**Rack-loading guided vehicle: product brief**

**Who and why**
- A maker of battery storage containers loads heavy packs into racks with forklifts and hand guiding. This is slow and risky.
- Its automation group wants a driverless vehicle that carries one pack, lifts it to a rack level and feeds it in. It must also draw faulty packs out.
- The group builds the vehicles itself, 20 a year, and services them with hand tools and spares from stock.

**Pack and rack (fixed)**
- Pack: 2200 long, 920 wide, 270 high, up to 1000 kg. A handle on its tail, 120 wide, stands out 55 mm. Its bar is 15 mm square, with its underside 172 above the pack's.
- Rack levels: pack underside 750 to 2900 mm above the floor.
- Each level has two flat docking faces in the plane of the rack's front, 1050 apart and 310 below the pack's underside.
- A pack is home with its tail 80 mm behind the rack's front.
- A sill up to 300 mm high keeps the vehicle's front 500 mm from the rack.

**Work**
- From standing at the rack with the pack low to pack home at the top level: 90 s.
- Travel at 25 m/min. Aisles are 4 m wide, with no room to turn: the vehicle arrives sideways and squares up.
- Stop within 10 mm of the rack position.
- Work an 8-hour shift on one charge, from the plant's 48 V chargers.

**Limits**
- Width 3.3 m, length 3.2 m, height 3.9 m, with everything drawn in.
- Own mass 5000 kg without a pack.

**Surroundings**
- Indoors, on sealed concrete with slopes up to 2° and small dips.
- People walk in the same aisles: ISO 3691-4 applies.
- A pack must stay aboard, and a raised load must stay up, in an emergency stop or power cut.

**Design reasoning**

## What the rack and aisle ask for

The lift must carry the pack, the carriage that holds it and a cradle. I estimate 2.4 t, or 24 kN. The whole vehicle comes to about 6.4 t with a pack; I reckon with 6.5 t, or 64 kN.

The worst moment for the wheels comes during feeding. The carriage is forward and the pack tips over its first roller. The centre of mass then lies about 470 mm ahead of the middle, and the wheels stand about 920 mm fore and aft. The front pair carries 64 × 1390/1840 = 48 kN. I size each front corner for 26 kN, as they don't share equally. While driving, the front corners carry about 18 kN on average.

## Three choices that set the layout

| Question | Chosen | Rejected, and why |
|---|---|---|
| Moving sideways | Two steered drive wheels on one diagonal, two casters on the other | Mecanum wheels put 26 kN on one or two narrow rollers. A differential drive can't correct sideways, and the 3.0 × 2.88 m body measures 4.1 m across its corners, in a 4 m aisle |
| Lifting | Portal with a ball screw in each tower | A scissor folded to 5° needs 24 kN/tan 5° = 270 kN of thrust. A mast behind the load bears 24 kN × 1.4 m = 34 kN·m all the time |
| Crossing the sill | The whole carriage advances 600 mm | Bridging the gap with the pack needs 510 mm more pusher stroke. The 2.76 m carriage would grow to 3.27 m, past the limit |

## Three firm feet under a tall portal

Four rigid wheels would rock on an uneven floor, and the raised pack would rock with them. The right front drive therefore stands on solid stops, and with the casters makes three rigid points. Only the left rear drive floats, by 10 mm each way. Its springs give 425 N/mm × 24 mm = 10 kN, and 6 kN in a 10 mm dip.

Each module slides on two 60 mm pins. A wheel that locks while driving pulls with 0.55 × 18 = 10 kN at the floor, 535 mm below the pins' roots. That gives 10,000 × 535 / 2 / 21,200 mm³ = 126 N/mm².

The deck is a sandwich: 15 mm floor, 40 mm tubes, 8 mm top. Wheels outside and towers inside bend it with 32 kN × 0.44 m = 14 kN·m. The weakest strip lies between deck and pod, where only the floor and four short tubes a side carry this; its stress isn't worked out yet.

## Lifting without jamming or dropping

Each tower has two size 35 rails on 100 × 100 × 8 posts, with a 50 × 20 screw between them. The rails keep the usual 80 mm between holes, as a closer pitch would have to be drilled to order. The screw hangs from its top bearings, so the load stretches it and can't buckle it. Absolute encoders keep the two screws in step.

When the pack tips out, the pitching moment is about 17 kN·m. The rear blocks stand 528 mm apart in height, so each takes 17/0.528/2 = 16 kN.

One motor brake holds 12 N·m × 10 × 2π/0.02 m = 38 kN, so either one alone has the torque for the 24 kN. The cradle then hangs from one screw, which puts 24 kN × 0.76 m = 18 kN·m across it and the rails; both must be checked for that before release.

The lift travels 2280 mm. Another 20 mm would leave only 6 mm between the carriage roof and the cross beams at the top buffers, which a hard overrun could use up.

On a 2° side slope the raised load pushes with 0.84 kN. Four posts acting as plain cantilevers, loaded at their very top, would bend 2.7 mm. The bolted cross beams reduce that.

## Getting the last 80 mm of pack into the rack

Nine chained rollers, 200 mm across, carry the pack. They lose their grip as it leaves, and can't seat it. A padded pusher on two 25 × 25 screws follows the pack to 100 mm beyond the mouth. A gravity hook on the pusher drops over the handle. It keeps the pack aboard, draws it out of a rack, and lets go when the lift rises 25 mm.

The first roller bears the whole pack for a moment. Its 60 × 4 shaft sees 4.9 kN × (550 − 230) mm / 9,240 mm³ = 170 N/mm². S355 yields only at 355, but the shaft turns under this load, so its fatigue life at the discs has still to be calculated before release.

## Force on every axis

| Axis | Needs | Drive gives, continuous |
|---|---|---|
| Traction | 64 × (0.035 slope + 0.02 rolling) = 3.5 kN | 2 × 850 N·m / 0.165 m = 10.3 kN |
| Steering at rest | 0.55 × 18 kN × 0.13 m / 4 = 320 N·m | 2.4 N·m × 60 × 5, less losses = 600 N·m |
| Lift | 24 kN | 2 × 6.4 × 10 × 2π/0.02 × 0.81 = 32.5 kN |
| Advance | 20 kN × 0.055 = 1.1 kN | 2.4 × 7 × 2π/0.01 × 0.8 = 8.4 kN |
| Rollers | 10 kN × 0.065 = 0.65 kN | 100 N·m / 0.1 m = 1 kN |
| Pusher | 10 kN × (0.3 sliding + 0.035 slope) = 3.4 kN | 8 kN |

The couplings follow: a lift screw needs 12 kN × 0.02/(2π × 0.9) = 42 N·m, and its coupling bears 160. The pusher needs 35 N·m at 8 kN, and its coupling bears 45.

Steering, advance, rollers and pusher use the same type of 750 W servo, which keeps the spares few.

## Making twenty a year

| Pieces | Material | Process, and what it asks |
|---|---|---|
| Deck, pods, towers, cradle | S355, S235 | Laser-cut or sawn, and welded. Seats for rails and runner blocks are milled afterwards, as welds pull |
| Covers, cabinet | DC01 sheet, some S235 | Laser-cut, bent, powder-coated; bend radii 1.5 × thickness |
| Carriage walls, rollers | S355, S235 | Laser-cut and sawn; walls screwed to ribs |
| Wheel centres | Ductile iron | Sand-cast with 1.5° draft, then turned |
| Steering gears, pinions, guide pins | 42CrMo4 | Turned; gears and pinions hobbed and hardened |
| Bearing blocks, nut brackets | C45 | Sawn, milled and bored |
| Tower cladding, roof | Aluminium 5754 | Laser-cut, powder-coated; turned bosses welded to the cladding |
| Safety edge carriers | Aluminium 6063 | Sawn extrusion |
| Pads | NBR | Cut from sheet |

Motors, reducers, rails, ball screws, bearings, chains, battery and electrics are bought.

## Leads that follow a moving load

All cables that climb the portal run in the right tower. One energy chain goes on to the cradle and a second to the carriage. A slip ring on each steering axis feeds the traction motor.

The 24 V supply branches off ahead of the main contactors, so a stop cuts the drives and leaves the controls alive. Safety edges run all round. Seven scanners watch the floor and the deck under the lift.

## Assembly and service

1. Weld, drill and paint the chassis.
2. Slide the drive modules and casters into the pods from outside.
3. Fit the deck bars, battery, power gear and scanners, then linings, cabinet and pod covers.
4. Stand the towers on the deck bars.
5. Build the carriage on the cradle, and lower both between the towers.
6. Hang the screws, fit the lift drives, and close the portal with beams and roof.

For service the pod covers draw off sideways, and the cabinet opens from the back.

## Check against the brief

| Target | Verdict |
|---|---|
| 1000 kg pack | To be tested, once the sums still open above are done: the deck's stress, the first roller's fatigue and the cradle on one screw |
| Levels 750 to 2900 mm | Met on a level floor: 708 to 2988 mm, with 25 mm left for the hook |
| 500 mm gap, 300 mm sill | Met on a level floor: reach 570 mm; lowest advancing edge at 376 mm on the bottom level |
| Tail 80 mm inside | Met: the pusher reaches 100 mm |
| Packs drawn out | To be tested; 8 kN of pull against 3.4 kN |
| 90 s | 22 + 9 + 38 = 69 s plus ramps and levelling; to be timed |
| 25 m/min, sideways | Met: 30 m/min, steering 95° each way |
| Within 10 mm | To be tested. The carriage has no side shift, so the vehicle crabs into line by camera, and needs a printed mark on the rack, to which the group has yet to agree. On its jacks it can't crab, yet levelling on a side slope moves the camera by 0.45 m × 0.035 = 16 mm, so it must first stop that far off line |
| 8 h on 48 V | To be tested: 14.4 kWh × 0.8 lasts 10 h at an assumed mean of 1.1 kW |
| 3.3 × 3.2 × 3.9 m | Met: 3.00 × 2.88 × 3.474 m |
| 5000 kg | **Missed**: about 5400 kg, 8% over |
| Pack stays aboard, load stays up | To be tested: a hook holds the pack, and either lift brake has the torque for the load |
| 2° slopes, small dips | Driving on slopes met: 3.5 kN of 10.3 kN. Feeding on a slope **missed**, as 2° leans the mouth by 2.9 m × 0.035 = 100 mm at the top level: backward, that leaves 470 mm of reach for the 500 mm gap; sideways, crabbing can't undo the pack's tilt, 32 mm across its width. Before release the vehicle needs jacks that set it upright before it lifts, and a lift that still reaches the bottom level: where the floor falls from a rear wheel toward the rack's middle, levelling raises the pack by 3.12 m × 0.035 = 109 mm against the rack, and only 42 mm are to spare. Feeding on a side slope must be tested with them. Dips to be tested, with 10 mm of spring travel |
| ISO 3691-4 | To be assessed |
| Hand tools, stock spares | **Missed in part**: drive modules and the 170 kg battery need lifting gear, and worn treads go to a wheel coater. The spares list therefore holds one drive wheel and two caster wheels, ready coated, for exchange; would the group accept a hand-pumped lifting table for the modules, and a hoist for the battery? |

The weight is the price of a stiff steel chassis and portal. The towers' cladding and the roof are aluminium, as in steel they would weigh 128 kg more. Before release the floor and deck bars must be lightened until the vehicle stays under 5000 kg with its jacks, and the deck's stress worked out for that lighter floor. The model doesn't have these changes yet: it still lacks the jacks and the lift's extra reach downward, and keeps the heavy floor and deck bars.

Three more weak spots remain:
- At the top buffers the carriage roof is 26 mm under the cross beams. How far a hard overrun squeezes the buffers must be tested.
- The roller chains have no take-up, so each is changed once wear has stretched it by 1%, or 7 mm.
- The wheel plinths mask part of the corner scanners' view. Every corner has a scanner, as without the left front one the strip hidden along the front would be about 0.34 m deep at that corner; now it is at most 0.13 m, in the middle. Two more of the seven scanners sit under the floor for the same reason. Before release their joint view must be mapped, and a scanner added wherever a person could stand unseen.

design.py (build123d, millimetres) builds the pieces and their assembly, and ends with product, the parts list, where each made piece names the folder of its shop programs. Its other words: bodies: what moves as one, the first standing still; joins: how the copies of a body hold; joints: a tree, each at 0 in the pose drawn; stops: copies that meet at the end of a range; couples: gears, screws, belts and cables; rolls: how it runs on the floor; springs: their two ends; cables: drawn only; order: each copy with the way it comes from, and how far; show: about six seconds of the product at work; along: threaded on before the wire is fixed; carries: the load of its use; yearly: how many are made in a year; spec: the ratings, loads, sizes and flows of such a product; drives: what moves each axis; tools: tool points with their payload; tolerances: datums, sizes and fits that matter, by piece. Part 1 of 6:

FILE: design.py
"""Rack-loading guided vehicle with portal lift. The mouth faces -y, the cabinet stands at +x."""

import math
from collections import namedtuple
from functools import cache

from build123d import *


def grid(us, vs):
    return [(u, v) for u in us for v in vs]


def both(size, about=0):
    return (about - size, about + size)


def row(first, pitch, count):
    return [first + pitch * i for i in range(count)]


def circle(diameter, angles, about=(0, 0)):
    return [(about[0] + diameter / 2 * math.cos(math.radians(a)), about[1] + diameter / 2 * math.sin(math.radians(a))) for a in angles]


# ---- Standard parts
PITCH = {3: 0.5, 4: 0.7, 5: 0.8, 6: 1, 8: 1.25, 10: 1.5, 12: 1.75, 16: 2, 20: 2.5}
CLEAR = {3: 3.4, 4: 4.5, 5: 5.5, 6: 6.6, 8: 9, 10: 11, 12: 13.5, 16: 17.5, 20: 22}  # ISO 273, medium
CAP_HEAD = {3: (5.5, 2.5), 4: (7, 3), 5: (8.5, 4), 6: (10, 5), 8: (13, 6), 10: (16, 8), 12: (18, 10), 16: (24, 14)}  # ISO 4762: across, key
BUTTON_HEAD = {5: (9.5, 2.75, 3), 6: (10.5, 3.3, 4)}  # ISO 7380: across, high, key
NUT = {6: (10, 5.2), 8: (13, 6.8), 10: (17, 8)}  # ISO 4032, and DIN 929 for M10: across flats, high
WELD_NUT_PILOT = (12.5, 1.15)
CLINCH = {5: (6.4, 8.7, 2), 6: (8.7, 11, 4)}  # self-clinching nuts: shank, body, high
KEY = {22: (6, 13.8), 30: (8, 18.3)}  # DIN 6885 by shaft: wide, and from the axis to the floor of the hub's keyway
SUNK_HEAD = {6: (13.5, 4), 10: (22.4, 6), 12: (26.9, 8)}  # ISO 10642: across, key
PANEL_HOLE, PANEL_THREAD = 22.3, 22  # IEC 60947-5-1 controls
SENSOR_THREAD = 12  # M12 x 1 barrel
LEAD_IN = 1
SKIM = 1  # what the mill takes off a welded plate to give it a true seat

Guide = namedtuple("Guide", "wide high m hole sink_d sink block_w block_l top screws")
GUIDE_35 = Guide(34, 29, 8, 9, 14, 12, 70, 112, 55, tuple(grid(both(25), both(25))))  # size 35 profile rail and narrow block
GUIDE_20 = Guide(20, 17.5, 5, 6, 9.5, 8.5, 44, 78, 30, tuple(grid(both(16), both(18))))  # size 20
END_SEAL = 0.14  # the share of a runner block's length that each plastic end seal takes
SEAT_W, GROOVE_W, GROOVE_DEPTH = 45, GUIDE_35.wide + 0.1, 4  # a size 35 rail lies in a groove that is milled into a strip after welding

Servo = namedtuple("Servo", "frame pilot circle m shaft reach flange length")
SMALL_SERVO = Servo(80, 70, 90, 6, 19, 35, 10, 165)  # 750 W, 80 frame
LIFT_SERVO = Servo(130, 110, 145, 8, 22, 40, 12, 190)  # 2 kW, 130 frame
TRACTION_SERVO = Servo(176, 95, 204, 10, 24, 50, 12, 160)  # 3 kW, round

Reducer = namedtuple("Reducer", "servo wide deep high nose shaft reach input_z input_y")  # input_y is 0 on an in-line reducer
STEER_REDUCER = Reducer(SMALL_SERVO, 96, 96, 100, 42, 22, 76, 58, 78)
PUSH_REDUCER = Reducer(SMALL_SERVO, 96, 78, 105, 5, 22, 40, 58, 78)
LINE_REDUCER = Reducer(SMALL_SERVO, 96, 96, 110, 5, 22, 58, 110, 0)
LIFT_REDUCER = Reducer(LIFT_SERVO, 106, 120, 191, 0, 30, 27, 134, 76)
NOSE_D, NOSE_SCREWS, SPIGOT_PLAY = 68, grid(both(35), both(35)), 0.03

BallNut = namedtuple("BallNut", "screw lead body flange flats thick circle m ahead behind angles")  # DIN 69051-5, form B
SIX_HOLES, EIGHT_HOLES = (*row(45, 45, 3), *row(225, 45, 3)), (*row(45, 30, 4), *row(225, 30, 4))
LIFT_NUT = BallNut(50, 20, 75, 110, 85, 18, 93, 10, 150, 0, EIGHT_HOLES)
ADVANCE_NUT = BallNut(32, 10, 50, 80, 62, 14, 65, 8, 76, 0, SIX_HOLES)
PUSH_NUT = BallNut(25, 25, 40, 62, 48, 12, 51, 6, 14, 55, SIX_HOLES)
Support = namedtuple("Support", "journal ring wide axis top crown shoulder sink m across length along")  # BK and BF screw supports
BK25 = Support(25, 36, 106, 48, 32, 64, 22, 11, 10, 85, 42, (10, 32))
BK17 = Support(17, 27, 86, 39, 29, 50, 16, 8.5, 8, 68, 35, (8, 27))
BF25, BF17 = BK25._replace(length=30, along=(15,)), BK17._replace(length=23, along=(11.5,))
SCREW_END = 17  # where the advance and pusher screws enter their couplings
COUPLING_L, LIFT_COUPLING_L, SHAFT_GAP = 60, 66, 4
Clamp = namedtuple("Clamp", "m length off seat levels")  # the screws across a slit hub
SLIT, INPUT_WALL, SUN_D, SUN_DEPTH, KEY_HOLE = 1.5, 12, 14, 24, 10
SMALL_CLAMP, LIFT_CLAMP = Clamp(6, 16, 17, 5, (12, COUPLING_L - 12)), Clamp(8, 25, 26, 10, (10, LIFT_COUPLING_L - 10))

CHAIN_PITCH, CHAIN_ROLLER, ROLLER_TEETH, PUSH_TEETH = 12.7, 8.5, 16, 14  # ISO 606 08B-1
SPROCKET_HUB, SPROCKET_L, TEETH_Z, PIN_D, PIN_Z = 45, 25, (14, 21), 6, 6.5
SPROCKET_CLAMP = Clamp(6, 16, 15, 5, (PIN_Z,))

GROMMET_T, GROMMET_RIM, GROMMET_BARB, WAY_R = 3, 6, 0.8, 20
CABLE_CLAMP, CLAMP_LANES, CLAMP_SCREWS = (84, 40, 22), row(-21, 14, 4), grid(both(35), (0,))
CLAMP_RISE, CLAMP_AHEAD = CABLE_CLAMP[2] / 2, 70  # a clamp stands this far beyond each end of an energy chain
DUCT, DUCT_WALL, DUCT_R, DUCT_LINK, DUCT_TAB, DUCT_SCREWS = (82, 29), (7, 4), 100, 25, 35, grid(both(35), (20,))  # energy chain, 68 x 21 inside

# ---- Chassis
FLOOR_Z = (105, 120)
HALF_W, HALF_L = 1470, 1410
DECK_X, DECK_Z, STRIP_T = 850, (160, 168), 10
DECK_TUBE = (80, 40, 4)
DECK_TUBES_Y = (-1200, -820, -560, -200, 30, 560, 900, 1250)
DUCTS_Y, DUCT_W, DUCT_H = both(560), 72, 28
OUTRIGGERS_Y = (-820, 30, *DUCTS_Y)
SMALL_WAY_Y, SMALL_WAY_D = 200, 30
BAR, BAR_CORNER, RISER_H = 80, 5, 30
BAR_X, BAR_Z = DECK_X - BAR / 2, DECK_Z[1] + RISER_H
BAR_SCREWS_Y = row(-1250, 500, 6)
EDGE_Z, EDGE_H, CARRIER_T, CARRIER_LEG, EDGE_NOSE = 102, 36, 9, 16, 21
SIDE_EDGE_L, END_EDGE_L = 2780, 2930
SIDE_EDGE_SCREWS, END_EDGE_SCREWS, EDGE_SCREW_IN = (-1290, -560, 0, 560, 1290), (-1290, -600, 0, 600, 1290), 8
EDGE_WAY, EDGE_WAY_D, EDGE_WAY_Z = (1250, 1330), 7, 93
SCANNER_AT, SCANNER_SCREWS = (1432, 1372), both(15)
CAMERA_AT, CHARGER_AT, UNDER_SCREWS = (0, SMALL_WAY_Y), (-500, SMALL_WAY_Y), both(60)
AREA_SCANNER, LEAD_WAY_D = (56, 56, 30), 12
FLOOR_SCANNERS, DECK_SCANNER = [(700, -1230), (-700, 1230)], (-600, 1345)  # two look out under the safety edges, one over the deck under the lift
CORNER_BOX, CORNER_BOXES = (60, 80, 40), grid((1110,), both(1300))

# ---- Pods
POD_X, POD_Y, POD_Z, POD_CORNER, SKIN_T = (987, 1472), 1405, (191, 596), 92, 2
WALL_T, WALL_TOP = 10, POD_Z[1] - SKIN_T
BAY_X = (POD_X[0] + SKIN_T + WALL_T, 1390)
WHEEL_Y, WELL = 930, 285
BAY_Y = WHEEL_Y - WELL - WALL_T
PLINTH_Y, PLINTH_H, PLINTH_T, PLINTH_CORNER = 1385, 80, 6, 45
BRIDGE_Z, DRIVE_BRIDGE_Z, BRIDGE_X = (558, 578), (553, 578), 1462
HATCH = (both(400), (190, 520))  # in the outer wall, to reach the power gear
BULKHEAD_WAY = ((BAY_X[0] - 30, 1110), (440, 540))
TOWER_WAY = ((-340, -60), (430, 510))
COVER_SCREWS = grid((-600, -220, 220, 600), (300,))
LUG, LUGS_Y, LUG_SCREWS, COVER_GAP = (20, 60, 40), both(1330), grid(both(15), (0,)), 1  # each cover draws off sideways
LUG_Z = WALL_TOP - LUG[2] / 2
LINING_GAP = 2  # at each end of a lining, over which the cover slides
ARCH_FOOT, ARCH_HEAD, ARCH_TOP, PANE_T, PANE_LAP = 490, 240, 419, 3, 20
STOP_AT, STOP_FRAME, STOP_TUBE, STOP_DEPTH, STOP_SCREWS = (1188, 483), 162, (120, 120, 4), 45, grid(both(68), both(68))
LAMP_Z, LAMP_D, LAMP_H, LENS_D, LENS_H = 488, 104, 7, 74, 27
BAY_SCREWS = grid((1090, 1330), both(472))
BATTERY = (320, 900, 420)
BAY_MIDDLE = 1210
LID_X, LID_Y = 1400, both(495)  # the battery's lid, in the top of the left pod
LID_SCREWS = grid((BAY_X[0] - WALL_T / 2, BAY_X[1] - WALL_T / 2), both(380))
ISOLATOR, ISOLATOR_AT, KNOB_OUT, KNOB_WAY_D = (70, 100, 130), (555, 520), 90, 80  # its knob is reached through a hole in that top

# ---- Wheels
WHEEL_D, HUB_D, DRIVE_W, CASTER_W = 330, 270, 130, 70
AXLE_Z = WHEEL_D / 2
DRIVE_AT, CASTER_AT, TRAIL = (1275, -WHEEL_Y), (1234, 910), 40
SLEW_BORE, SLEW_RACE, SLEW_D, SLEW_H = 115, 176, 240, 28  # crossed roller ring
SLEW_CIRCLES, SLEW_RELIEF, SLEW_SEAT = (139, 217), 182, SLEW_D + 0.05
SLEW_INNER, SLEW_OUTER = circle(SLEW_CIRCLES[0], row(30, 60, 6)), circle(SLEW_CIRCLES[1], row(0, 60, 6))  # six of each ring's twelve holes are drawn and used
CASTER_DISC_SCREWS = circle(SLEW_CIRCLES[0], row(0, 60, 6))
FORK_T, FORK_LEG_T, FORK_X, FORK_R, FORK_Z = 20, 25, -95, 115, 340
MODULE, GEAR_TEETH, PINION_TEETH, BACKLASH = 3, 90, 18, 0.15
GEAR_Z, GEAR_W, PINION_W, PINION_WASHER_T = FORK_Z + FORK_T, 30, 30, 3
PINION_Y = MODULE * (GEAR_TEETH + PINION_TEETH) / 2
SLEW_TOP, SLEW_RECESS, SPRUNG_T, SPRING_TRAVEL = GEAR_Z + GEAR_W + SLEW_H, 5, 25, 10
SPRUNG_Z = SLEW_TOP - SLEW_RECESS
STEER_RANGE, STEER_LUG, STEER_STOP, STEER_STOP_R, STEER_STOP_Z = 95, (158, 30), (30, 40), 145, FORK_Z + 4  # a lug on the fork meets two blocks under the sprung plate
GUIDE_PINS = [(120, 165), (-120, -165)]
GUIDE_D, BUSH_D, BUSH_L = 60, 65, 40  # ISO 3547 wrapped bush
PIN_FLANGE, PIN_BLEND, PIN_WASHER, FLANGE_BOLTS = (128, 18), 5, (76, 6), circle(104, row(0, 60, 6))
SLEEVE_D, SLEEVE_FOOT, SLEEVE_FLANGE_T = 80, 327, 15
SPRING_D, SPRING_WIRE, SPRING_COILS, SPRING_FREE = 114, 15, 2.5, 121  # 425 N/mm and 10 kN on each module
SPRING_Z = (SPRUNG_Z + SPRUNG_T, DRIVE_BRIDGE_Z[0] - PIN_FLANGE[1])
SPRING_L = SPRING_Z[1] - SPRING_Z[0]
# The right front module stands on its stop sleeves and can only drop, so that with the two casters three rigid points carry the raised pack
BUMP = (0, SPRING_TRAVEL)
SLIP_RING, SLIP_ROTOR, SLIP_SCREWS, SLIP_ARM = (110, 420, 525), (60, 96, 12), grid((0,), both(36)), (105, -30, 3)  # on the steering axis
WHEEL_FLANGE, HUB_WEB, WHEEL_SCREWS = 35, 18, circle(150, row(22.5, 45, 8))
DRIVE_SCREWS = circle(TRACTION_SERVO.circle, row(0, 60, 6))
CASTER_TOP = BRIDGE_Z[0] - SLEW_H
CASTER_DISC, CASTER_LEG, CASTER_GAP = 172, (25, 100), 32
CASTER_BEARING, CASTER_SEAT, CASTER_SCREWS = (40, 80, 30), 20, circle(110, row(45, 90, 4))  # 3208-2RS
RETAINER_T, END_WASHER_T, AXLE_D, AXLE_TAP = 6, 5, 50, 24

# ---- Portal; y is measured from its middle
TOWER_Y, TOWER_TOP = -395, 3466
POST, POST_X, POST_Y = (100, 100, 8), (775, 875), 425
POST_GAP = POST_Y - POST[1] / 2
FOOT_Z, FOOT_X, FOOT_Y = (BAR_Z + BAR, BAR_Z + BAR + 20), 724, 540
FOOT_SCREWS, FOOT_DOWELS, DOWEL_D = (-510, -310, -245, -180, 180, 245, 310, 510), both(115), 10
TIE, TIES_Z, HEAD_BAR = (40, 90, 4), (1160, 2112), (40, 100)
TIE_X = POST_X[1] - TIE[0]
BEAM, BEAM_END_T, BEAM_SCREWS = (60, 100, 6), 15, grid(both(14), both(30))
BEAM_Y, BEAM_Z = POST_GAP - BEAM[0] / 2, TOWER_TOP - BEAM[1] / 2
BEAMS_Y = (-BEAM_Y, -95, BEAM_Y)  # the middle one holds the screws' hangers upright
ROOF_T, ROOF_SCREWS_X = 5, row(-690, 460, 4)
CLAD_T, CLAD_H, CLAD_PITCH, SKIRT_Z = 3, 905, 914, (574, 728)
CLAD_Z = row(TOWER_TOP - CLAD_H - 2 * CLAD_PITCH, CLAD_PITCH, 3)
CLAD_BOSS, CLAD_BOSS_Y = (16, 24), -29.5  # the panels' bosses enter the posts, and are drawn up by screws beside the rails
CLAD_BOSSES_Z = [sum(SKIRT_Z) / 2] + [z + up for z in CLAD_Z for up in (100, 690)]
LIFT_SEAT_T = 12  # a strip under each rail, in two lengths, as a welded post isn't straight enough for it
LIFT_RAIL_X = POST_X[0] - LIFT_SEAT_T + GROOVE_DEPTH
LIFT_RAIL_Z, LIFT_RAIL_PITCH = (300, 3280), 80  # the usual pitch, so that a spare is only sawn to length
LIFT_RAIL_HOLES = row(50, LIFT_RAIL_PITCH, 37)
LIFT_RAIL_SCREWS = LIFT_RAIL_HOLES[:18] + LIFT_RAIL_HOLES[19:]  # the middle hole lies over the strips' joint
LIFT_RAIL_L = LIFT_RAIL_Z[1] - LIFT_RAIL_Z[0]
RAIL_STOP, RAIL_STOP_SCREWS = (50, 30, 45), both(13)
SCREW_X, LIFT = 762, 2280  # leaves 26 between the carriage's lid and the cross beams at the top buffers
LIFT_RANGE, LIFT_TRIP = (-5, LIFT + 20), LIFT + 5  # from buffer to buffer, and where the upper limit switch trips
HANGER_T, BLOCK_W, BLOCK_Z, BLOCK_COVER_T = 20, 120, (3038, 3138), 8
HANGER_X, HANGER_RIB = TIE_X - HANGER_T, (40, 70)
BLOCK_HALF = HANGER_X - SCREW_X
BLOCK_SCREWS, BLOCK_COVER_SCREWS = grid(both(47), (20, 62)), grid(both(42), both(48))
TOP_BEARING, LOW_BEARING = (40, 80, 36), (30, 62, 16)  # a pair of 7208; 6206-2RS, which floats in its housing
LOW_HOUSING, LOW_SCREWS = (76, 170, 40), grid((0,), both(62))
LIFT_DRIVE_Z, LOCKNUT_H = 3234, 22
LIFT_DRIVE_SCREWS = grid(both(45), (20, 90))
SWITCH_X, SWITCH_T = 740, 5

# ---- Cradle
SIDE_T, SIDE_X = 20, LIFT_RAIL_X - GUIDE_35.top
CRADLE_Z, CRADLE_Y = (317, 332), (-880, 130)
CRADLE_TUBE, CRADLE_TUBES_Y = (100, 80, 6), (-710, -80)
CRADLE_FOOT = CRADLE_Z[0] - CRADLE_TUBE[1]
LIFT_BLOCKS = [(TOWER_Y - POST_Y, 366), (TOWER_Y - POST_Y, 497), (TOWER_Y + POST_Y, 366), (TOWER_Y + POST_Y, 894)]
NUT_BRACKET, NUT_BRACKET_Z, NUT_BRACKET_SCREWS = (100, 150, 100), 540, grid(both(58), (16, 52))
SIDE_FOOT = CRADLE_FOOT - 10
BUFFERS, BUFFER_D, NUT_BUFFER = grid(both(700), DECK_TUBES_Y[3:4]), 80, (52, 74)
TRAY_X, TRAY_Y, TRAY_Z, TRAY_POST, TRAY_POSTS = 375, (-770, -30), (180, 186), (60, 60, 4), grid(both(335), CRADLE_TUBES_Y)
JUNCTION, JUNCTION_Y, JUNCTION_SCREWS = (540, 120, 49), -705, both(240)
GLANDS_X, GLAND_Z, GLAND_THREAD = [*row(170, 28, 4), 0, *row(-90, -28, 4)], 16, (20, 1.5, 8)  # from the tower, to the advance motor, to the carriage
LOOP_X, LOOP_Y, LOOP_ENDS_Z, LOOP_Z = 775, -610, (2080, 500), 445  # the lift's energy chain: its ends on the tower and the cradle, and the middle of its bend
CHAIN_GUIDE_T, CLAMP_BRACKET, CHAIN_ANCHOR = 6, (100, 10), (90, 100, 50)
BED_LOOP_X, BED_LOOP_ENDS_Y, BED_LOOP_Y, TRAY_CLAMP_AT = 120, (-190, 430), -220, (-120, -260)  # the advance's energy chain, from the tray to the bed
ADVANCE, ADVANCE_RAIL_X, ADVANCE_BLOCKS_Y = 600, 250, (-820, 30)  # stroke
ADVANCE_RANGE = (-5, ADVANCE + 5)  # from pad to pad
ADVANCE_Z, ADVANCE_SUPPORTS_Y, ADVANCE_DRIVE_Y, MOTOR_PLATE_T = CRADLE_Z[1] + BK25.axis, (-870, -30), 130, 15

# ---- Carriage
BOX_X, BOX_Y, BOX_Z = 597, (-1410, 1350), (467, 1040)
MOUTH_X, MOUTH_Z, MOUTH_T = 533, (491, 1017), 5
BED_T, LID_T, CHEEK_T, FLANK_T, TAIL_T = 4, 3, 6, 2, 3
INSIDE_Y, INSIDE_Z = (BOX_Y[0] + MOUTH_T, BOX_Y[1] - TAIL_T), (BOX_Z[0] + BED_T, BOX_Z[1] - LID_T)
RIB = (40, 20)
RIBS_Y = (INSIDE_Y[0] + RIB[0] / 2, -850, -300, 250, 800, INSIDE_Y[1] - RIB[0] / 2)
RIBS_Z = (INSIDE_Z[0] + RIB[1] / 2, INSIDE_Z[1] - RIB[1] / 2)
TAIL_SCREWS_X = (-420, 0, 420)
STRINGER, STRINGER_Y, ADVANCE_SEAT_T = (70, 70, 8), (RIBS_Y[0], 1300), 15  # they reach under the first rib
ADVANCE_RAIL_Y, ADVANCE_RAIL_Z = -1305, BOX_Z[0] - STRINGER[1] - ADVANCE_SEAT_T + GROOVE_DEPTH
ADVANCE_RAIL_L, ADVANCE_RAIL_HOLES = 2040, row(60, 80, 25)
ROD_X, ROD_Z, ROD_D, RING_D, RING_L = 525, 398, 45, 128, 60
ROD_GUIDE, ROD_GUIDE_Y, ROD_PLAY, STOP_PAD_T = (90, 25, 108), -760, 4, 10  # a steel fork, clear of its rod
EYE_T, EYE_R = 20, 38
EYES_Y = (-1320, ROD_GUIDE_Y - STOP_PAD_T - EYE_T + ADVANCE_RANGE[0], ROD_GUIDE_Y + ROD_GUIDE[1] + STOP_PAD_T + ADVANCE_RANGE[1])
CROSSBAR_Z, CROSSBAR_T = (403, 436), 20
ROLLER_D, ROLLER_WALL, ROLLER_Z, ROLLER_PITCH = 200, 3, 608, 21 * CHAIN_PITCH - 0.2  # loops of 58 links, a little slack
ROLLERS_Y = row(-1302, ROLLER_PITCH, 9)
ROLLER_DRIVE_Y = ROLLERS_Y[-1] + ROLLER_PITCH
MID_DRUM, SIDE_DRUM, DRUM_GAP, DISC_T, DISC_IN = 374, 319, 16, 4, 5
SIDE_DRUM_X = MID_DRUM / 2 + DRUM_GAP + SIDE_DRUM / 2
CORE_D, CORE_WALL, CORE_END = 60, 4, SIDE_DRUM_X + SIDE_DRUM / 2  # the first roller bears the whole pack as it tips out
ROLLER_SHAFT, PLUG_L, JOURNAL_X = 30, 44, CORE_END - 40
DISCS_X = sorted(x + end * (length / 2 - DISC_IN - DISC_T / 2) for x, length in ((-SIDE_DRUM_X, SIDE_DRUM), (0, MID_DRUM), (SIDE_DRUM_X, SIDE_DRUM)) for end in (-1, 1))
CHEEK_X = MOUTH_X + CHEEK_T
FLANGE_SCREWS, FLANGE_T, SPROCKET_X = both(42.5), 9, CHEEK_X + 26  # UFL006 flange bearing
SPACER_L = BOX_X - FLANK_T - CHEEK_X
FLANK_LEVELS = (510, 995)
MOUTH_SCREWS = grid((-1365,), FLANK_LEVELS)  # from inside
FLANK_SCREWS = grid([ROLLERS_Y[i] + ROLLER_PITCH / 2 for i in (3, 6)] + [1250], FLANK_LEVELS)  # from outside
DRIVER, DRIVER_Y, DRIVER_SCREWS = (110, 60), ROLLERS_Y[4] + ROLLER_PITCH / 2, grid(both(40), both(14))  # advance nut bracket
THRUST_PLATE = (200, 25)  # takes that bracket's thrust to the stringers
PACK = (920, 2200, 270)
PULL_Z, PULL_BAR, PULL_W, PULL_OUT = 880, 15, 120, 55  # the handle on the pack's tail
SIDE_GUIDE_X, SIDE_GUIDE_Y, SIDE_GUIDE_Z, SIDE_GUIDE_LEAD = PACK[0] / 2 + 4, (-1390, 780), (714, 720), (16, 35)  # keeps the pack off the pusher's screws; the lead-in ends ahead of their supports
PACK_SENSORS = grid((BOX_Y[0] + 18, BOX_Y[0] + PACK[1] - 10), (732,))  # one watches the mouth, the other that the pack is home
BED_WAY, BED_WAY_D, CHEEK_WAY, CHEEK_WAY_D = (120, 1000), 90, (1230, 640), 30
DOCK_CAMERA, DOCK_CAMERA_Y = (40, 50, 28), -1315  # reads the rack's mark, so that the vehicle can crab into line

# ---- Pusher
PUSH, PUSH_Y = PACK[1] + 100, BOX_Y[0] + PACK[1]  # the pad passes the mouth, to seat the pack in the rack
PAD, PUSH_PLATE_T, PUSH_Z, PUSH_ARM, PUSH_ARMS_X = (800, 6, 190), 10, 835, (80, 80, 4), both(350)
YOKE_Y, YOKE_T, YOKE_Z, SLED_T, SLED_Z = 985, 20, (745, 975), 10, 885
PUSH_SCREW_X, PUSH_SCREW_Z, PUSH_RAIL_Z = MOUTH_X - BK17.axis, 790, 930
PUSH_BLOCKS_Y = (YOKE_Y + YOKE_T + 40, YOKE_Y + YOKE_T + 125)
PUSH_RAIL_Y = (-1300, PUSH_BLOCKS_Y[1] + GUIDE_20.block_l / 2)
PUSH_RAIL_HOLES = row(30, 60, 41)
PUSH_RAIL_SCREWS = PUSH_RAIL_HOLES[::3]
PUSH_SUPPORTS_Y, PUSH_SPROCKET_Y, PUSH_DRIVE_Y = (YOKE_Y - PUSH - BK17.length, 1085), 1120, 1230  # the fixed support is in front, so that pushing stretches the screws
PUSH_DRIVE_SCREWS = grid(both(30), (50, 88))
TENSIONER_DROP, TENSIONER_POST, TENSIONER_SLOT = 50, (60, 8), 40  # a shoe presses the slack out of the chain's 170 links
SHOE_BORE, SHOE_FLANGE = 20, (28, 3)
# The hook drops into the pack's handle: it keeps the pack aboard and draws it out of a rack, and lets go when the lift rises 25
HOOK_T, HOOK_R, HOOK_PIN, HOOK_SWING, HOOK_PLAY, HOOK_LUG_T, HOOK_LIFT = 20, 30, 16, 12, 2, 12, 25
HOOK_Y = YOKE_Y - HOOK_R

# ---- Cabinet
CABINET_X, CABINET_Y, CABINET_TOP, CABINET_T, SOLE_T, RETURN_W = (1127, 1440), (-497, 640), 1960, 2, 5, 30
BEARERS_Y, BEARER = (-450, 605), (60, 20)
CABINET_SCREWS = grid((1190, 1350), BEARERS_Y)
CABINET_WAY = ((1180, 1365), (-400, 575))
BACK_SCREWS = grid((CABINET_Y[0] + 19, CABINET_Y[1] - 19), row(660, 410, 4))
FAN_AT, FAN, FAN_SCREWS = (400, 1800), (120, 38), grid(both(52.5), both(52.5))
PANEL_Y, PANEL_Z, PANEL_RIM, PANEL_GAP, PANEL_T = (-208, 363), (1101, 1416), 13, 3, 3
PANEL_WAY, PANEL_HINGE, PANEL_HINGES_Z, PANEL_SWING = ((-178, 340), (1126, 1387)), (CABINET_X[1] - 8, -225), (1170, 1345), 100  # the panel is a door on concealed hinges
DOOR_Y, DOOR_Z, DOOR_LAP, DOOR_T = (104, 608), (620, 1930), 10, 3  # the service door in the back, behind the tower
DOOR_HINGE, DOOR_HINGES_Z, DOOR_SWING, KNUCKLE = (CABINET_X[0] - 7, DOOR_Y[1] + 12), (820, 1730), 110, (12, 40, 7)
WINDOW_Y, WINDOW_Z, WELL_DEPTH, SCREEN_TILT = (-118, 164), (1135, 1375), 45, 15
SCREEN, SCREEN_UP, SCREEN_SCREWS = (262, 196, 20), 122, grid(both(115), both(80))
BUTTONS_Y, BUTTONS_Z = (203, 257), row(1358, -65, 4)
HANDLE_AT, HANDLE, HANDLE_SCREWS = (308, 1255), (16, 95, 10), both(35)
LOCK_D, LOCK_REACH, LOCK_TURN = 10, PANEL_WAY[0][1] - HANDLE_AT[0], 60  # a cam lock in each handle
DOOR_HANDLE_AT = (DOOR_Y[0] + DOOR_LAP + LOCK_REACH, HANDLE_AT[1])
MOUNT_T, MOUNT_SIZE, MOUNT_Y, MOUNTS_Z, MOUNT_SCREWS = 5, (500, 460), 348, (860, 1680), grid(both(235), both(205))  # behind the service door
MOUNT_X = CABINET_X[1] - CABINET_T - SPACER_L - MOUNT_T

# Electrical gear, all: width, height, depth, and where it sits on its plate
BIG_DRIVE, BIG_DRIVES = (60, 220, 150), [(u, 20) for u in (*row(214, -66, 3), -214)]
SMALL_DRIVE, SMALL_DRIVES = (40, 160, 120), [(u, 20) for u in row(26, -46, 5)]
COMPUTER, COMPUTER_AT = (200, 110, 70), (130, 10)
CONVERTER, CONVERTER_AT = (110, 110, 90), (-160, 10)
RADIO, RADIO_AT = (60, 110, 45), (-40, 10)
DIN_RAIL_L, DIN_RAIL_V, DIN_RAIL_SCREWS = 480, 145, both(200)  # EN 60715, 35 x 7.5
PLC, PLC_U, SAFETY_PLC, SAFETY_PLC_U, TERMINALS, TERMINALS_U = (180, 100, 80), 145, (110, 100, 110), -10, (160, 60, 50), -155
BOARD, BOARD_AT, BOARD_SCREWS, BOARD_LIFT = (170, 90, 1.6), (0, -145), grid(both(79), both(39)), 10
BRAKE_CHANNELS, BRAKE_PLUG_V, SUPPLY_PLUG, INPUT_PLUG, READ_BACK_PLUG = row(-52, 26, 5), -35, (-60, 35), (0, 35), (52, 35)
POWER_T = 6
CONTACTOR, CONTACTORS = (70, 90, 100), [(-40, 120), (60, 120)]
FUSE, FUSE_AT = (50, 120, 55), (10, 330)
CONTROL_FUSE, CONTROL_FUSE_AT = (30, 80, 50), (-80, 330)
BUSBAR, BUSBAR_AT = (160, 60, 50), (20, -60)
RESISTOR, RESISTOR_AT = (80, 240, 45), (60, -290)
EAR, EAR_T = 20, 3


# ================================================================ Features

LOW = (Align.CENTER, Align.CENTER, Align.MIN)
CUT = Mode.SUBTRACT
X, Y, Z = Vector(1, 0, 0), Vector(0, 1, 0), Vector(0, 0, 1)
WAY = {"x": X, "y": Y, "z": Z}
MIDDLE = [(0, 0)]


def spot(axis, along, u, v):
    """A point at `along` on an axis; u and v are the other two coordinates, in the order x, y, z."""
    return Vector({"x": (along, u, v), "y": (u, along, v), "z": (u, v, along)}[axis])


def aim(point, way, side=None):
    """A place whose z points along way, and whose x along side."""
    return Plane(origin=point, z_dir=way, x_dir=side or (Y if abs(Vector(way).X) > 0.9 else X)).location


def seats(axis, sign, face, points):
    """Places on a face that looks along sign * axis."""
    return [aim(spot(axis, face, *p), WAY[axis] * sign) for p in points]


def within(frames, places):
    return [frame * place for frame in frames for place in places]


def shifted(points, centres):
    return [(a + u, b + v) for a, b in centres for u, v in points]


def across_y(y):
    """The x-z sketch plane at y; it is extruded toward -y."""
    return Plane.XZ.offset(-y)


def slab(x, y, z, mode=Mode.ADD):
    with Locations((min(x), min(y), min(z))):
        Box(*(abs(b - a) for a, b in (x, y, z)), align=Align.MIN, mode=mode)


def boss(axis, d, span, points=MIDDLE, mode=Mode.ADD):
    with Locations(*seats(axis, 1, min(span), points)):
        Cylinder(d / 2, abs(span[1] - span[0]), align=LOW, mode=mode)


def holes(axis, d, span, points=MIDDLE):
    boss(axis, d, span, points, CUT)


def tapped(axis, m, face, depth, points=MIDDLE):
    """Blind threads from a face, over a core hole three pitches deeper with its drill point."""
    core, deep = m - PITCH[m], abs(depth) + 3 * PITCH[m]
    with Locations(*seats(axis, 1 if depth > 0 else -1, face, points)):
        Cylinder(m / 2, abs(depth), align=LOW, mode=CUT)
        Cylinder(core / 2, deep, align=LOW, mode=CUT)
        with Locations((0, 0, deep)):
            Cone(core / 2, 0, 0.3 * core, align=LOW, mode=CUT)


def window(us, vs, radius, mode=CUT):
    """A rounded rectangle between limits, in the open sketch."""
    with Locations((sum(us) / 2, sum(vs) / 2)):
        RectangleRounded(abs(us[1] - us[0]), abs(vs[1] - vs[0]), radius, mode=mode)


def outline(*points, mode=Mode.ADD):
    area = sum(a[0] * b[1] - b[0] * a[1] for a, b in zip(points, points[1:] + points[:1]))
    return Polygon(*(points if area > 0 else points[::-1]), align=None, mode=mode)


def tube_corner(wall):
    return 1.5 * wall


def box_tube(axis, section, span):
    """A hollow section (EN 10210); its sizes lie along the other two axes, in the order x, y, z."""
    u, v, wall = section
    with BuildSketch(Plane(aim(spot(axis, span[0], 0, 0), WAY[axis]))) as profile:
        RectangleRounded(u, v, tube_corner(wall))
        RectangleRounded(u - 2 * wall, v - 2 * wall, tube_corner(wall) - wall, mode=CUT)
    extrude(profile.sketch, amount=span[1] - span[0])


def turned(profile):
    """A closed list of (radius, z), or (radius, z, fillet), revolved about z."""
    with BuildSketch(Plane.XZ) as section:
        outline(*(corner[:2] for corner in profile))
        for r, z, blend in (corner for corner in profile if len(corner) > 2):
            fillet(section.vertices().sort_by_distance((r, z, 0))[0], blend)
    revolve(section.sketch, Axis.Z)


def inset(path, t):
    """The line t to the left of an open path."""
    points = [Vector(p) for p in path]
    normals = [Z.cross((b - a).normalized()) for a, b in zip(points, points[1:])]
    mitres = [normals[0], *((a + b) / (1 + a.dot(b)) for a, b in zip(normals, normals[1:])), normals[-1]]
    return [((p + n * t).X, (p + n * t).Y) for p, n in zip(points, mitres)]


def bend_radius(t):
    return 1.5 * t


def folded(path, t, plane):
    """The section of a bent sheet; path is its outside, and turns left."""
    inside = inset(path, t)
    with BuildSketch(plane) as section:
        with BuildLine():
            FilletPolyline(*path, radius=bend_radius(t) + t)
            FilletPolyline(*inside, radius=bend_radius(t))
            Line(path[0], inside[0])
            Line(path[-1], inside[-1])
        make_face()
    return section.sketch


def involute_wheel(teeth, plane):
    """Teeth of 20 degrees, with one centred on +x."""
    pitch_r, pressure = MODULE * teeth / 2, math.radians(20)
    base, tip, root = pitch_r * math.cos(pressure), pitch_r + MODULE, pitch_r - 1.25 * MODULE
    half = (math.pi * MODULE / 2 - BACKLASH) / (2 * pitch_r) + math.tan(pressure) - pressure
    start = max(base, root)
    flank = [(r, half - math.tan(math.acos(base / r)) + math.acos(base / r)) for r in row(start, (tip - start) / 4, 5)]

    def at(r, angle):
        return Vector(r * math.cos(angle), r * math.sin(angle))

    edges, step = [], 2 * math.pi / teeth
    for middle in row(0, step, teeth):
        rising, falling = [at(r, middle - a) for r, a in flank], [at(r, middle + a) for r, a in flank[::-1]]
        # The hob leaves a radius of 0.38 module in the roots, which is drawn as a corner
        gap = [falling[-1], at(root, middle + flank[0][1]), at(root, middle + step - flank[0][1]), at(start, middle + step - flank[0][1])]
        edges += [Edge.make_spline(rising), Edge.make_line(rising[-1], falling[0]), Edge.make_spline(falling)]
        edges += [Edge.make_line(a, b) for a, b in zip(gap, gap[1:]) if (a - b).length > 0.001]
    return plane * Face(Wire(edges))


def parallel_key(shaft, span, way=1):
    """A key as it stands in its shaft, toward way * x."""
    wide, top = KEY[shaft]
    slab((0, way * (top - 0.3)), both(wide / 2 - 0.01), span)


def keyway(shaft, span, way=1):
    wide, top = KEY[shaft]
    slab((0, way * top), both(wide / 2), span, CUT)


def socket(key, top, depth):
    with BuildSketch(Plane.XY.offset(top)) as hexagon:
        RegularPolygon(key / 2, 6, major_radius=False)
    extrude(hexagon.sketch, amount=-depth, mode=CUT)


# ================================================================ Standard parts


@cache
def cap_screw(m, length):
    head, key = CAP_HEAD[m]
    with BuildPart() as part:
        boss("z", head, (0, m))
        boss("z", m, (-length, 0))
        socket(key, m, 0.55 * m)
    return part.part


@cache
def button_screw(m, length):
    head, high, key = BUTTON_HEAD[m]
    with BuildPart() as part:
        turned([(0, -length), (m / 2, -length), (m / 2, 0), (head / 2, 0), (head / 2, 0.15 * high), (0.42 * head, 0.55 * high), (0.25 * head, high), (0, high)])
        socket(key, high, 0.6 * high)
    return part.part


@cache
def sunk_screw(m, length):
    head, key = SUNK_HEAD[m]
    with BuildPart() as part:
        turned([(0, -length), (m / 2, -length), (m / 2, (m - head) / 2), (head / 2, 0), (0, 0)])
        socket(key, 0, 0.36 * m)
    return part.part


def set_screw(m, length):
    with BuildPart() as part:
        boss("z", m, (-length, 0))
        socket(m / 2, 0, m / 2)
    return part.part


@cache
def hex_nut(m):
    flats, high = NUT[m]
    with BuildPart() as part:
        with BuildSketch():
            RegularPolygon(flats / 2, 6, major_radius=False)
            Circle(m / 2, mode=CUT)
        extrude(amount=high)
    return part.part


def make_weld_nut():
    with BuildPart() as part:
        add(hex_nut(10))
        boss("z", WELD_NUT_PILOT[0], (-WELD_NUT_PILOT[1], 0))
        holes("z", 10, (-WELD_NUT_PILOT[1], 0))
    return part.part


def clinch_nut(m):
    shank, body, high = CLINCH[m]
    with BuildPart() as part:
        turned([(m / 2, -0.9), (shank / 2, -0.9), (shank / 2, 0), (body / 2, 0), (body / 2, high), (m / 2, high)])
    return part.part


def grommet(way, wall):
    """Lines a wall from z = 0 down; way is a hole's diameter, or a window's limits."""
    def opening(grow, mode):
        if isinstance(way, tuple):
            window(*[(low - grow, high + grow) for low, high in way], WAY_R + grow, mode)
        else:
            Circle(way / 2 + grow, mode=mode)

    for grow, low, high in ((GROMMET_RIM, 0, GROMMET_T), (0, -wall, 0), (GROMMET_BARB, -wall - 2, -wall)):
        with BuildSketch(Plane.XY.offset(low)) as ring:
            opening(grow, Mode.ADD)
            opening(-GROMMET_T, CUT)
        extrude(ring.sketch, amount=high - low)


def cable_clamp(cables):
    """Two shells, drawn as one, that two screws close on four cables along y."""
    high = CABLE_CLAMP[2]
    with BuildPart() as part:
        Box(*CABLE_CLAMP, align=LOW)
        for x, d in zip(CLAMP_LANES, cables):
            holes("y", d, both(CABLE_CLAMP[1]), [(x, high / 2)])
        holes("z", CLEAR[6], (0, high), CLAMP_SCREWS)
    return part.part


@cache
def sleeve(bore, outside, length):
    with BuildPart() as part:
        boss("z", outside, (0, length))
        if bore:
            holes("z", bore, (0, length))
    return part.part


def inner_ring(bearing):
    bore, outside, width = bearing
    return sleeve(bore, bore + 0.32 * (outside - bore), width)


def outer_ring(bearing):
    bore, outside, width = bearing
    return sleeve(bore + 0.32 * (outside - bore) + 0.1, outside, width)


def rail_section(guide, play):
    """Half of a profile rail's section, from the foot to the head."""
    w, h = guide.wide / 2 + play, guide.high
    return [(w, 0), (w, 0.3 * h), (0.72 * w, 0.42 * h), (0.72 * w, 0.56 * h), (w, 0.7 * h), (w, 0.9 * h), (0.85 * w, h + play)]


def profile_rail(guide, length, places):
    """Along y from 0, with its foot on z = 0."""
    half = rail_section(guide, 0)
    with BuildPart() as part:
        with BuildSketch(across_y(length)):
            outline(*half, *[(-u, v) for u, v in half[::-1]])
        extrude(amount=length)
        holes("z", guide.hole, (0, guide.high), grid((0,), places))
        holes("z", guide.sink_d, (guide.high - guide.sink, guide.high), grid((0,), places))
    return part.part


def block_taps(guide):
    return ("z", guide.m, guide.top, -1.5 * guide.m, guide.screws)


@cache
def guide_block(guide):
    """A runner block with its end seals; the origin lies on the rail's foot."""
    half, seal = rail_section(guide, 0.05), END_SEAL * guide.block_l
    with BuildPart() as part:
        slab(both(guide.block_w / 2), both(guide.block_l / 2 - seal), (guide.high / 4, guide.top))
        slab(both(guide.block_w / 2 - 1), both(guide.block_l / 2), (guide.high / 4, guide.top - 1))
        with BuildSketch(Plane.XZ):
            outline(*half, *[(-u, v) for u, v in half[::-1]])
        extrude(amount=guide.block_l, both=True, mode=CUT)
        tapped(*block_taps(guide))
    return part.part


def nut_screws(nut):
    return circle(nut.circle, nut.angles)


@cache
def ball_nut(nut):
    """The flange seats on z = 0, with its flats across x."""
    with BuildPart() as part:
        with BuildSketch():
            Circle(nut.flange / 2)
            Rectangle(nut.flats, nut.flange + 2, mode=Mode.INTERSECT)
        extrude(amount=nut.thick)
        boss("z", nut.body - 0.1, (-nut.ahead, nut.thick + nut.behind))
        holes("z", nut.screw + 0.1, (-nut.ahead, nut.thick + nut.behind))
        holes("z", CLEAR[nut.m], (0, nut.thick), nut_screws(nut))
    return part.part


def support_screws(support):
    return grid(both(support.across / 2), support.along)


def support_seats(support):
    return seats("y", 1, support.shoulder - support.sink, support_screws(support))


@cache
def screw_support(support):
    """Along z, with its foot toward -y."""
    span, screws = (0, support.length), support_screws(support)
    with BuildPart() as part:
        slab(both(support.wide / 2), (-support.axis, support.shoulder), span)
        slab(both(support.crown / 2), (0, support.top), span)
        holes("z", support.ring + 0.1, span)
        holes("y", CLEAR[support.m], (-support.axis, support.top), screws)
        holes("y", CAP_HEAD[support.m][0] + 1, (support.shoulder - support.sink, support.top), screws)
    return part.part


def support_ring(support):
    return sleeve(support.journal - 0.02, support.ring, support.length)


def clamp_seats(clamp):
    return seats("y", -1, -clamp.seat, grid((clamp.off,), clamp.levels))


def clamp_taps(clamp):
    return ("y", clamp.m, SLIT / 2, clamp.length - clamp.seat + 1, grid((clamp.off,), clamp.levels))


def slit_hub(clamp, span):
    """Slits a hub toward +x, for a screw across each slit."""
    points = grid((clamp.off,), clamp.levels)
    slab((0, 3 * clamp.off), both(SLIT / 2), span, CUT)
    holes("y", CAP_HEAD[clamp.m][0] + 0.6, (-3 * clamp.off, -clamp.seat), points)
    holes("y", CLEAR[clamp.m], (-clamp.seat, 0), points)
    holes("y", clamp.m, (0, 3 * clamp.off), points)


@cache
def coupling(outside, length, first, second, clamp, keyed=False):
    """A jaw coupling with clamping hubs."""
    r, hub = outside / 2, 0.4 * length
    with BuildPart() as part:
        turned([(first / 2, 0), (r, 0), (r, hub), (r - 3, hub), (r - 3, length - hub), (r, length - hub), (r, length), (second / 2, length), (second / 2, length / 2), (first / 2, length / 2)])
        slit_hub(clamp, (0, length))
        if keyed:
            keyway(first, (0, length), -1)
    return part.part


def pitch_radius(teeth):
    return CHAIN_PITCH / 2 / math.sin(math.pi / teeth)


def chain_wheel(teeth, bore):
    with BuildSketch(Plane.XY.offset(TEETH_Z[0])) as rim:
        Circle(pitch_radius(teeth) + 3)
        with PolarLocations(pitch_radius(teeth) + 0.5, teeth):
            Circle(CHAIN_ROLLER / 2 + 0.5, mode=CUT)
    extrude(rim.sketch, amount=TEETH_Z[1] - TEETH_Z[0])
    boss("z", SPROCKET_HUB, (0, SPROCKET_L))
    holes("z", bore, (0, SPROCKET_L))


@cache
def sprocket(bore, keyed=False):
    """With a cross hole for a spring pin, or with a keyway and a set screw."""
    with BuildPart() as part:
        chain_wheel(ROLLER_TEETH, bore)
        holes("y", PIN_D, (0, SPROCKET_HUB) if keyed else both(SPROCKET_HUB), [(0, PIN_Z)])
        if keyed:
            keyway(bore, (0, SPROCKET_L))
    return part.part


def make_pusher_sprocket():
    """Its hub is clamped once the two screws are in phase."""
    with BuildPart() as part:
        chain_wheel(PUSH_TEETH, BK17.journal)
        slit_hub(SPROCKET_CLAMP, (0, TEETH_Z[0] - 1))
    return part.part


CHAIN_PLATES = (-5, 6)  # inside and outside the pitch line


@cache
def chain_loop(teeth, centres, drop=0):
    """A loop along x from the first sprocket, drawn as one band over the teeth, and over a shoe if it has a drop."""
    def course(grow, mode):
        r = pitch_radius(teeth) + grow
        if drop:
            add(offset(Polygon((0, 0), (centres, 0), (centres / 2, drop), align=None, mode=Mode.PRIVATE), r, mode=Mode.PRIVATE), mode=mode)
        else:
            with Locations((centres / 2, 0)):
                SlotCenterToCenter(centres, 2 * r, mode=mode)

    with BuildPart() as part:
        for (low, high), (inner, outer), mode in (((TEETH_Z[0] - 4, TEETH_Z[1] + 4), CHAIN_PLATES, Mode.ADD), ((TEETH_Z[0] - 0.3, TEETH_Z[1] + 0.3), (-6, 3.03), CUT)):
            with BuildSketch(Plane.XY.offset(low)):
                course(outer, Mode.ADD)
                course(inner, CUT)
            extrude(amount=high - low, mode=mode)
    return part.part


def make_chain_end():
    """An energy chain's last link, with its back on z = 0; the chain leaves toward -y."""
    (wide, high), (side, wall) = DUCT, DUCT_WALL
    with BuildPart() as part:
        slab(both(wide / 2), (-DUCT_LINK, 0), (0, high))
        slab(both(wide / 2 - side), (-DUCT_LINK, 0), (wall, high - wall), CUT)
        slab(both(wide / 2), (0, DUCT_TAB), (0, wall))
        holes("z", CLEAR[6], (0, wall), DUCT_SCREWS)
    return part.part


# ---- Servo motors and reducers


def servo_screws(servo):
    return circle(servo.circle, row(45, 90, 4))


def rotor_profile(servo, play):
    """Shaft, magnet drum, brake disc and encoder disc, as (radius, z)."""
    shaft, drum, length = servo.shaft / 2 + play, 0.29 * servo.frame + 10 * play, servo.length
    steps = [(shaft, -servo.reach, 0.1 * length), (drum, 0.1 * length, 0.56 * length), (shaft, 0.56 * length, 0.7 * length), (drum, 0.7 * length, 0.74 * length),
             (shaft / 2, 0.74 * length, 0.9 * length), (0.7 * drum, 0.9 * length, 0.92 * length)]
    room = [(r, z + way * play * (1 if r > shaft else -1)) for r, low, high in steps for z, way in ((low, -1), (high, 1))]
    return [(0, room[0][1]), *room, (0, room[-1][1])]


@cache
def servo_rotor(servo):
    with BuildPart() as part:
        turned(rotor_profile(servo, 0))
    return part.part


def servo_inside(servo):
    """The pilot, and the room in which the rotor turns."""
    boss("z", servo.pilot - SPIGOT_PLAY, (-3, 0))
    with BuildSketch(Plane.XZ) as room:
        outline(*rotor_profile(servo, 0.05))
    revolve(room.sketch, Axis.Z, mode=CUT)


def square_servo(servo):
    """Flange, stator, brake and encoder cap, with the flange's face on z = 0."""
    half, length = servo.frame / 2, servo.length
    slab(both(half), both(half), (0, servo.flange))
    with BuildSketch(Plane.XY.offset(servo.flange)) as stator:
        Rectangle(servo.frame, servo.frame)
        with Locations(*grid(both(half), both(half))):
            Rectangle(0.4 * servo.frame, 0.4 * servo.frame, mode=CUT)
    extrude(stator.sketch, amount=0.62 * length - servo.flange)
    boss("z", 0.94 * servo.frame, (0.62 * length, 0.85 * length))
    boss("z", 0.8 * servo.frame, (0.85 * length, length))
    holes("z", CLEAR[servo.m], (0, servo.flange), servo_screws(servo))
    servo_inside(servo)


PLUG_Z, PLUG_OUT = 120, 56  # the hybrid plug of the small servo


def make_small_servo():
    with BuildPart() as part:
        square_servo(SMALL_SERVO)
        boss("y", 26, (32, PLUG_OUT), [(0, PLUG_Z)])
    return part.part


TERMINAL_BOX = ((-65, -8), both(40), (110, 250))  # short enough for the motor to be drawn back out of its reducer


def make_lift_servo():
    with BuildPart() as part:
        slab(*TERMINAL_BOX)
        square_servo(LIFT_SERVO)
    return part.part


def make_traction_servo():
    servo = TRACTION_SERVO
    with BuildPart() as part:
        boss("z", servo.circle + 22, (0, servo.flange))
        boss("z", servo.frame, (servo.flange, 0.66 * servo.length))
        boss("z", servo.frame - 26, (0.66 * servo.length, 0.86 * servo.length))
        boss("z", servo.frame / 2, (0.86 * servo.length, servo.length))
        slab(both(30), (servo.frame / 2 - 10, servo.frame / 2 + 25), (40, 100))
        holes("z", CLEAR[servo.m], (0, servo.flange), DRIVE_SCREWS)
        servo_inside(servo)
    return part.part


def servo_seat(reducer):
    """Where the servo's flange lies on a reducer whose output leaves z = 0 toward -z."""
    return aim((0, reducer.input_y, reducer.input_z), Y, Z) if reducer.input_y else Pos(0, 0, reducer.input_z)

def servo_taps(reducer):
    servo = reducer.servo
    if reducer.input_y:
        return ("y", servo.m, reducer.input_y, -1.7 * servo.m, shifted(servo_screws(servo), [(0, reducer.input_z)]))
    return ("z", servo.m, reducer.input_z, -1.7 * servo.m, servo_screws(servo))


def input_profile(servo, length, play):
    """The clamping hub and the sun or bevel pinion's stem."""
    hub, sun, end = servo.shaft / 2 + INPUT_WALL + play, SUN_D / 2 + play, -servo.reach - 5 - play
    bore = [(0, 1), (hub, 1)] if play else [(0, -servo.reach), (servo.shaft / 2, -servo.reach), (servo.shaft / 2, -6), (hub, -6)]
    return [*bore, (hub, end), (sun, end), (sun, -length - 20 * play), (0, -length - 20 * play)]


def input_clamp(servo):
    return Clamp(5, 12, servo.shaft / 2 + 5.5, 4.5, (15 - servo.reach,))


def key_hole(servo, seat):
    """The way to the clamping hub's screw."""
    with Locations(*within([seat], clamp_seats(input_clamp(servo)))):
        Cylinder(KEY_HOLE / 2, servo.frame, align=LOW, mode=CUT)


def input_length(reducer):
    return reducer.input_y - 16 if reducer.input_y else reducer.input_z - 49 + SUN_DEPTH


def output_profile(reducer, play):
    """Shaft, planet carrier and, in a right-angle reducer, the bevel wheel's stem."""
    shaft, carrier = reducer.shaft / 2, 0.34 * reducer.wide + play
    top = (36 if reducer.input_y else 50) + play
    stem = [(15 + play, top), (15 + play, reducer.input_z + 25 + play), (0, reducer.input_z + 25 + play)] if reducer.input_y else [(0, top)] if play else [(SUN_D / 2 + 0.1, top), (SUN_D / 2 + 0.1, top - SUN_DEPTH - 2), (0, top - SUN_DEPTH - 2)]
    shoulder = -reducer.nose - 4 if reducer.nose else 0
    return [(0, -reducer.reach), (shaft, -reducer.reach), (shaft, shoulder), (shaft + 4 + play, shoulder), (shaft + 4 + play, 6 - play), (carrier, 6 - play), (carrier, top), *stem]


def reducer_case(reducer, taps):
    servo = reducer.servo
    with BuildPart() as part:
        slab(both(reducer.wide / 2), both(reducer.deep / 2), (0, reducer.high))
        chamfer(part.edges().filter_by(Axis.Z), 3)
        if reducer.nose:
            boss("z", NOSE_D - SPIGOT_PLAY, (-reducer.nose, 0))
        if reducer.input_y:
            boss("y", 0.8 * reducer.wide, (0, reducer.input_y), [(0, reducer.input_z)])
            slab(both(servo.frame / 2), (reducer.deep / 2 + 2, reducer.input_y), both(servo.frame / 2, reducer.input_z))
        seat = Plane(servo_seat(reducer))
        with BuildSketch(Plane.XZ) as output:
            outline(*output_profile(reducer, 0.05))
        revolve(output.sketch, Axis.Z, mode=CUT)
        with BuildSketch(Plane(seat.origin, seat.x_dir, -seat.y_dir)) as stem:
            outline(*input_profile(servo, input_length(reducer), 0.05))
        revolve(stem.sketch, Axis(seat.origin, seat.z_dir), mode=CUT)
        with Locations(seat):
            Cylinder(servo.pilot / 2, 8, mode=CUT)
        key_hole(servo, seat.location)
        for tap in (servo_taps(reducer), *taps):
            tapped(*tap)
    return part.part


NOSE_TAPS = [("z", 8, 0, 16, NOSE_SCREWS)]
PUSH_TAPS = [("y", 8, -PUSH_REDUCER.deep / 2, 16, PUSH_DRIVE_SCREWS)]
LIFT_TAPS = [("x", 10, side * LIFT_REDUCER.wide / 2, -side * 16, LIFT_DRIVE_SCREWS) for side in (1, -1)]
PINION_TAP = ("z", 8, -STEER_REDUCER.reach, 18)


def reducer_input(servo, length):
    with BuildPart() as part:
        turned(input_profile(servo, length, 0))
        slit_hub(input_clamp(servo), (-servo.reach, 0))
    return part.part


def reducer_output(reducer):
    with BuildPart() as part:
        turned(output_profile(reducer, 0))
    return part.part


def make_steering_output():
    with BuildPart() as part:
        turned(output_profile(STEER_REDUCER, 0))
        parallel_key(STEER_REDUCER.shaft, (2 - STEER_REDUCER.reach, PINION_W - 2 - STEER_REDUCER.reach))
        tapped(*PINION_TAP)
    return part.part


def make_roller_output():
    with BuildPart() as part:
        turned(output_profile(LINE_REDUCER, 0))
        parallel_key(LINE_REDUCER.shaft, (2 - LINE_REDUCER.reach, MOUTH_X - SPROCKET_X))
    return part.part


def make_lift_output():
    with BuildPart() as part:
        turned(output_profile(LIFT_REDUCER, 0))
        parallel_key(LIFT_REDUCER.shaft, (1 - LIFT_REDUCER.reach, -2), -1)
    return part.part


# The wheel reducer lies along z from the fork's leg, and its output flange carries the hub.
FORK_SEATS = (FORK_X, FORK_X + FORK_LEG_T - SKIM)  # of the motor and the reducer
FORK_SEAT_T, WHEEL_REDUCER_L = FORK_SEATS[1] - FORK_SEATS[0], WHEEL_FLANGE - FORK_SEATS[1]
WHEEL_REDUCER_TAPS = ("z", 10, 0, 22, DRIVE_SCREWS)
WHEEL_TAPS = ("z", 12, WHEEL_REDUCER_L, -18, WHEEL_SCREWS)
WHEEL_INPUT_L, WHEEL_PILOT, WHEEL_BORE = FORK_SEAT_T + 50 + SUN_DEPTH, 60, TRACTION_SERVO.shaft / 2 + INPUT_WALL + 0.05


def make_wheel_reducer():
    spigot = (TRACTION_SERVO.pilot - SPIGOT_PLAY) / 2
    with BuildPart() as part:
        turned([(WHEEL_BORE, -14), (spigot, -14), (spigot, 0), (113, 0), (113, 30), (100, 30), (100, 78), (70.05, 78), (70.05, 49.9), (WHEEL_BORE, 49.9)])
        key_hole(TRACTION_SERVO, aim((0, 0, -FORK_SEAT_T), -Z, -X))
        tapped(*WHEEL_REDUCER_TAPS)
    return part.part


def make_wheel_output():
    with BuildPart() as part:
        turned([(0, 51 + SUN_DEPTH), (SUN_D / 2 + 0.1, 51 + SUN_DEPTH), (SUN_D / 2 + 0.1, 50), (70, 50), (70, 78.1), (92, 78.1), (92, WHEEL_REDUCER_L), (WHEEL_PILOT / 2 - 0.03, WHEEL_REDUCER_L), (WHEEL_PILOT / 2 - 0.03, WHEEL_REDUCER_L + HUB_WEB), (0, WHEEL_REDUCER_L + HUB_WEB)])
        tapped(*WHEEL_TAPS)
    return part.part


SLEW_INNER_TAPS, SLEW_OUTER_TAPS = ("z", 8, 0, 20, SLEW_INNER), ("z", 8, SLEW_H, -20, SLEW_OUTER)
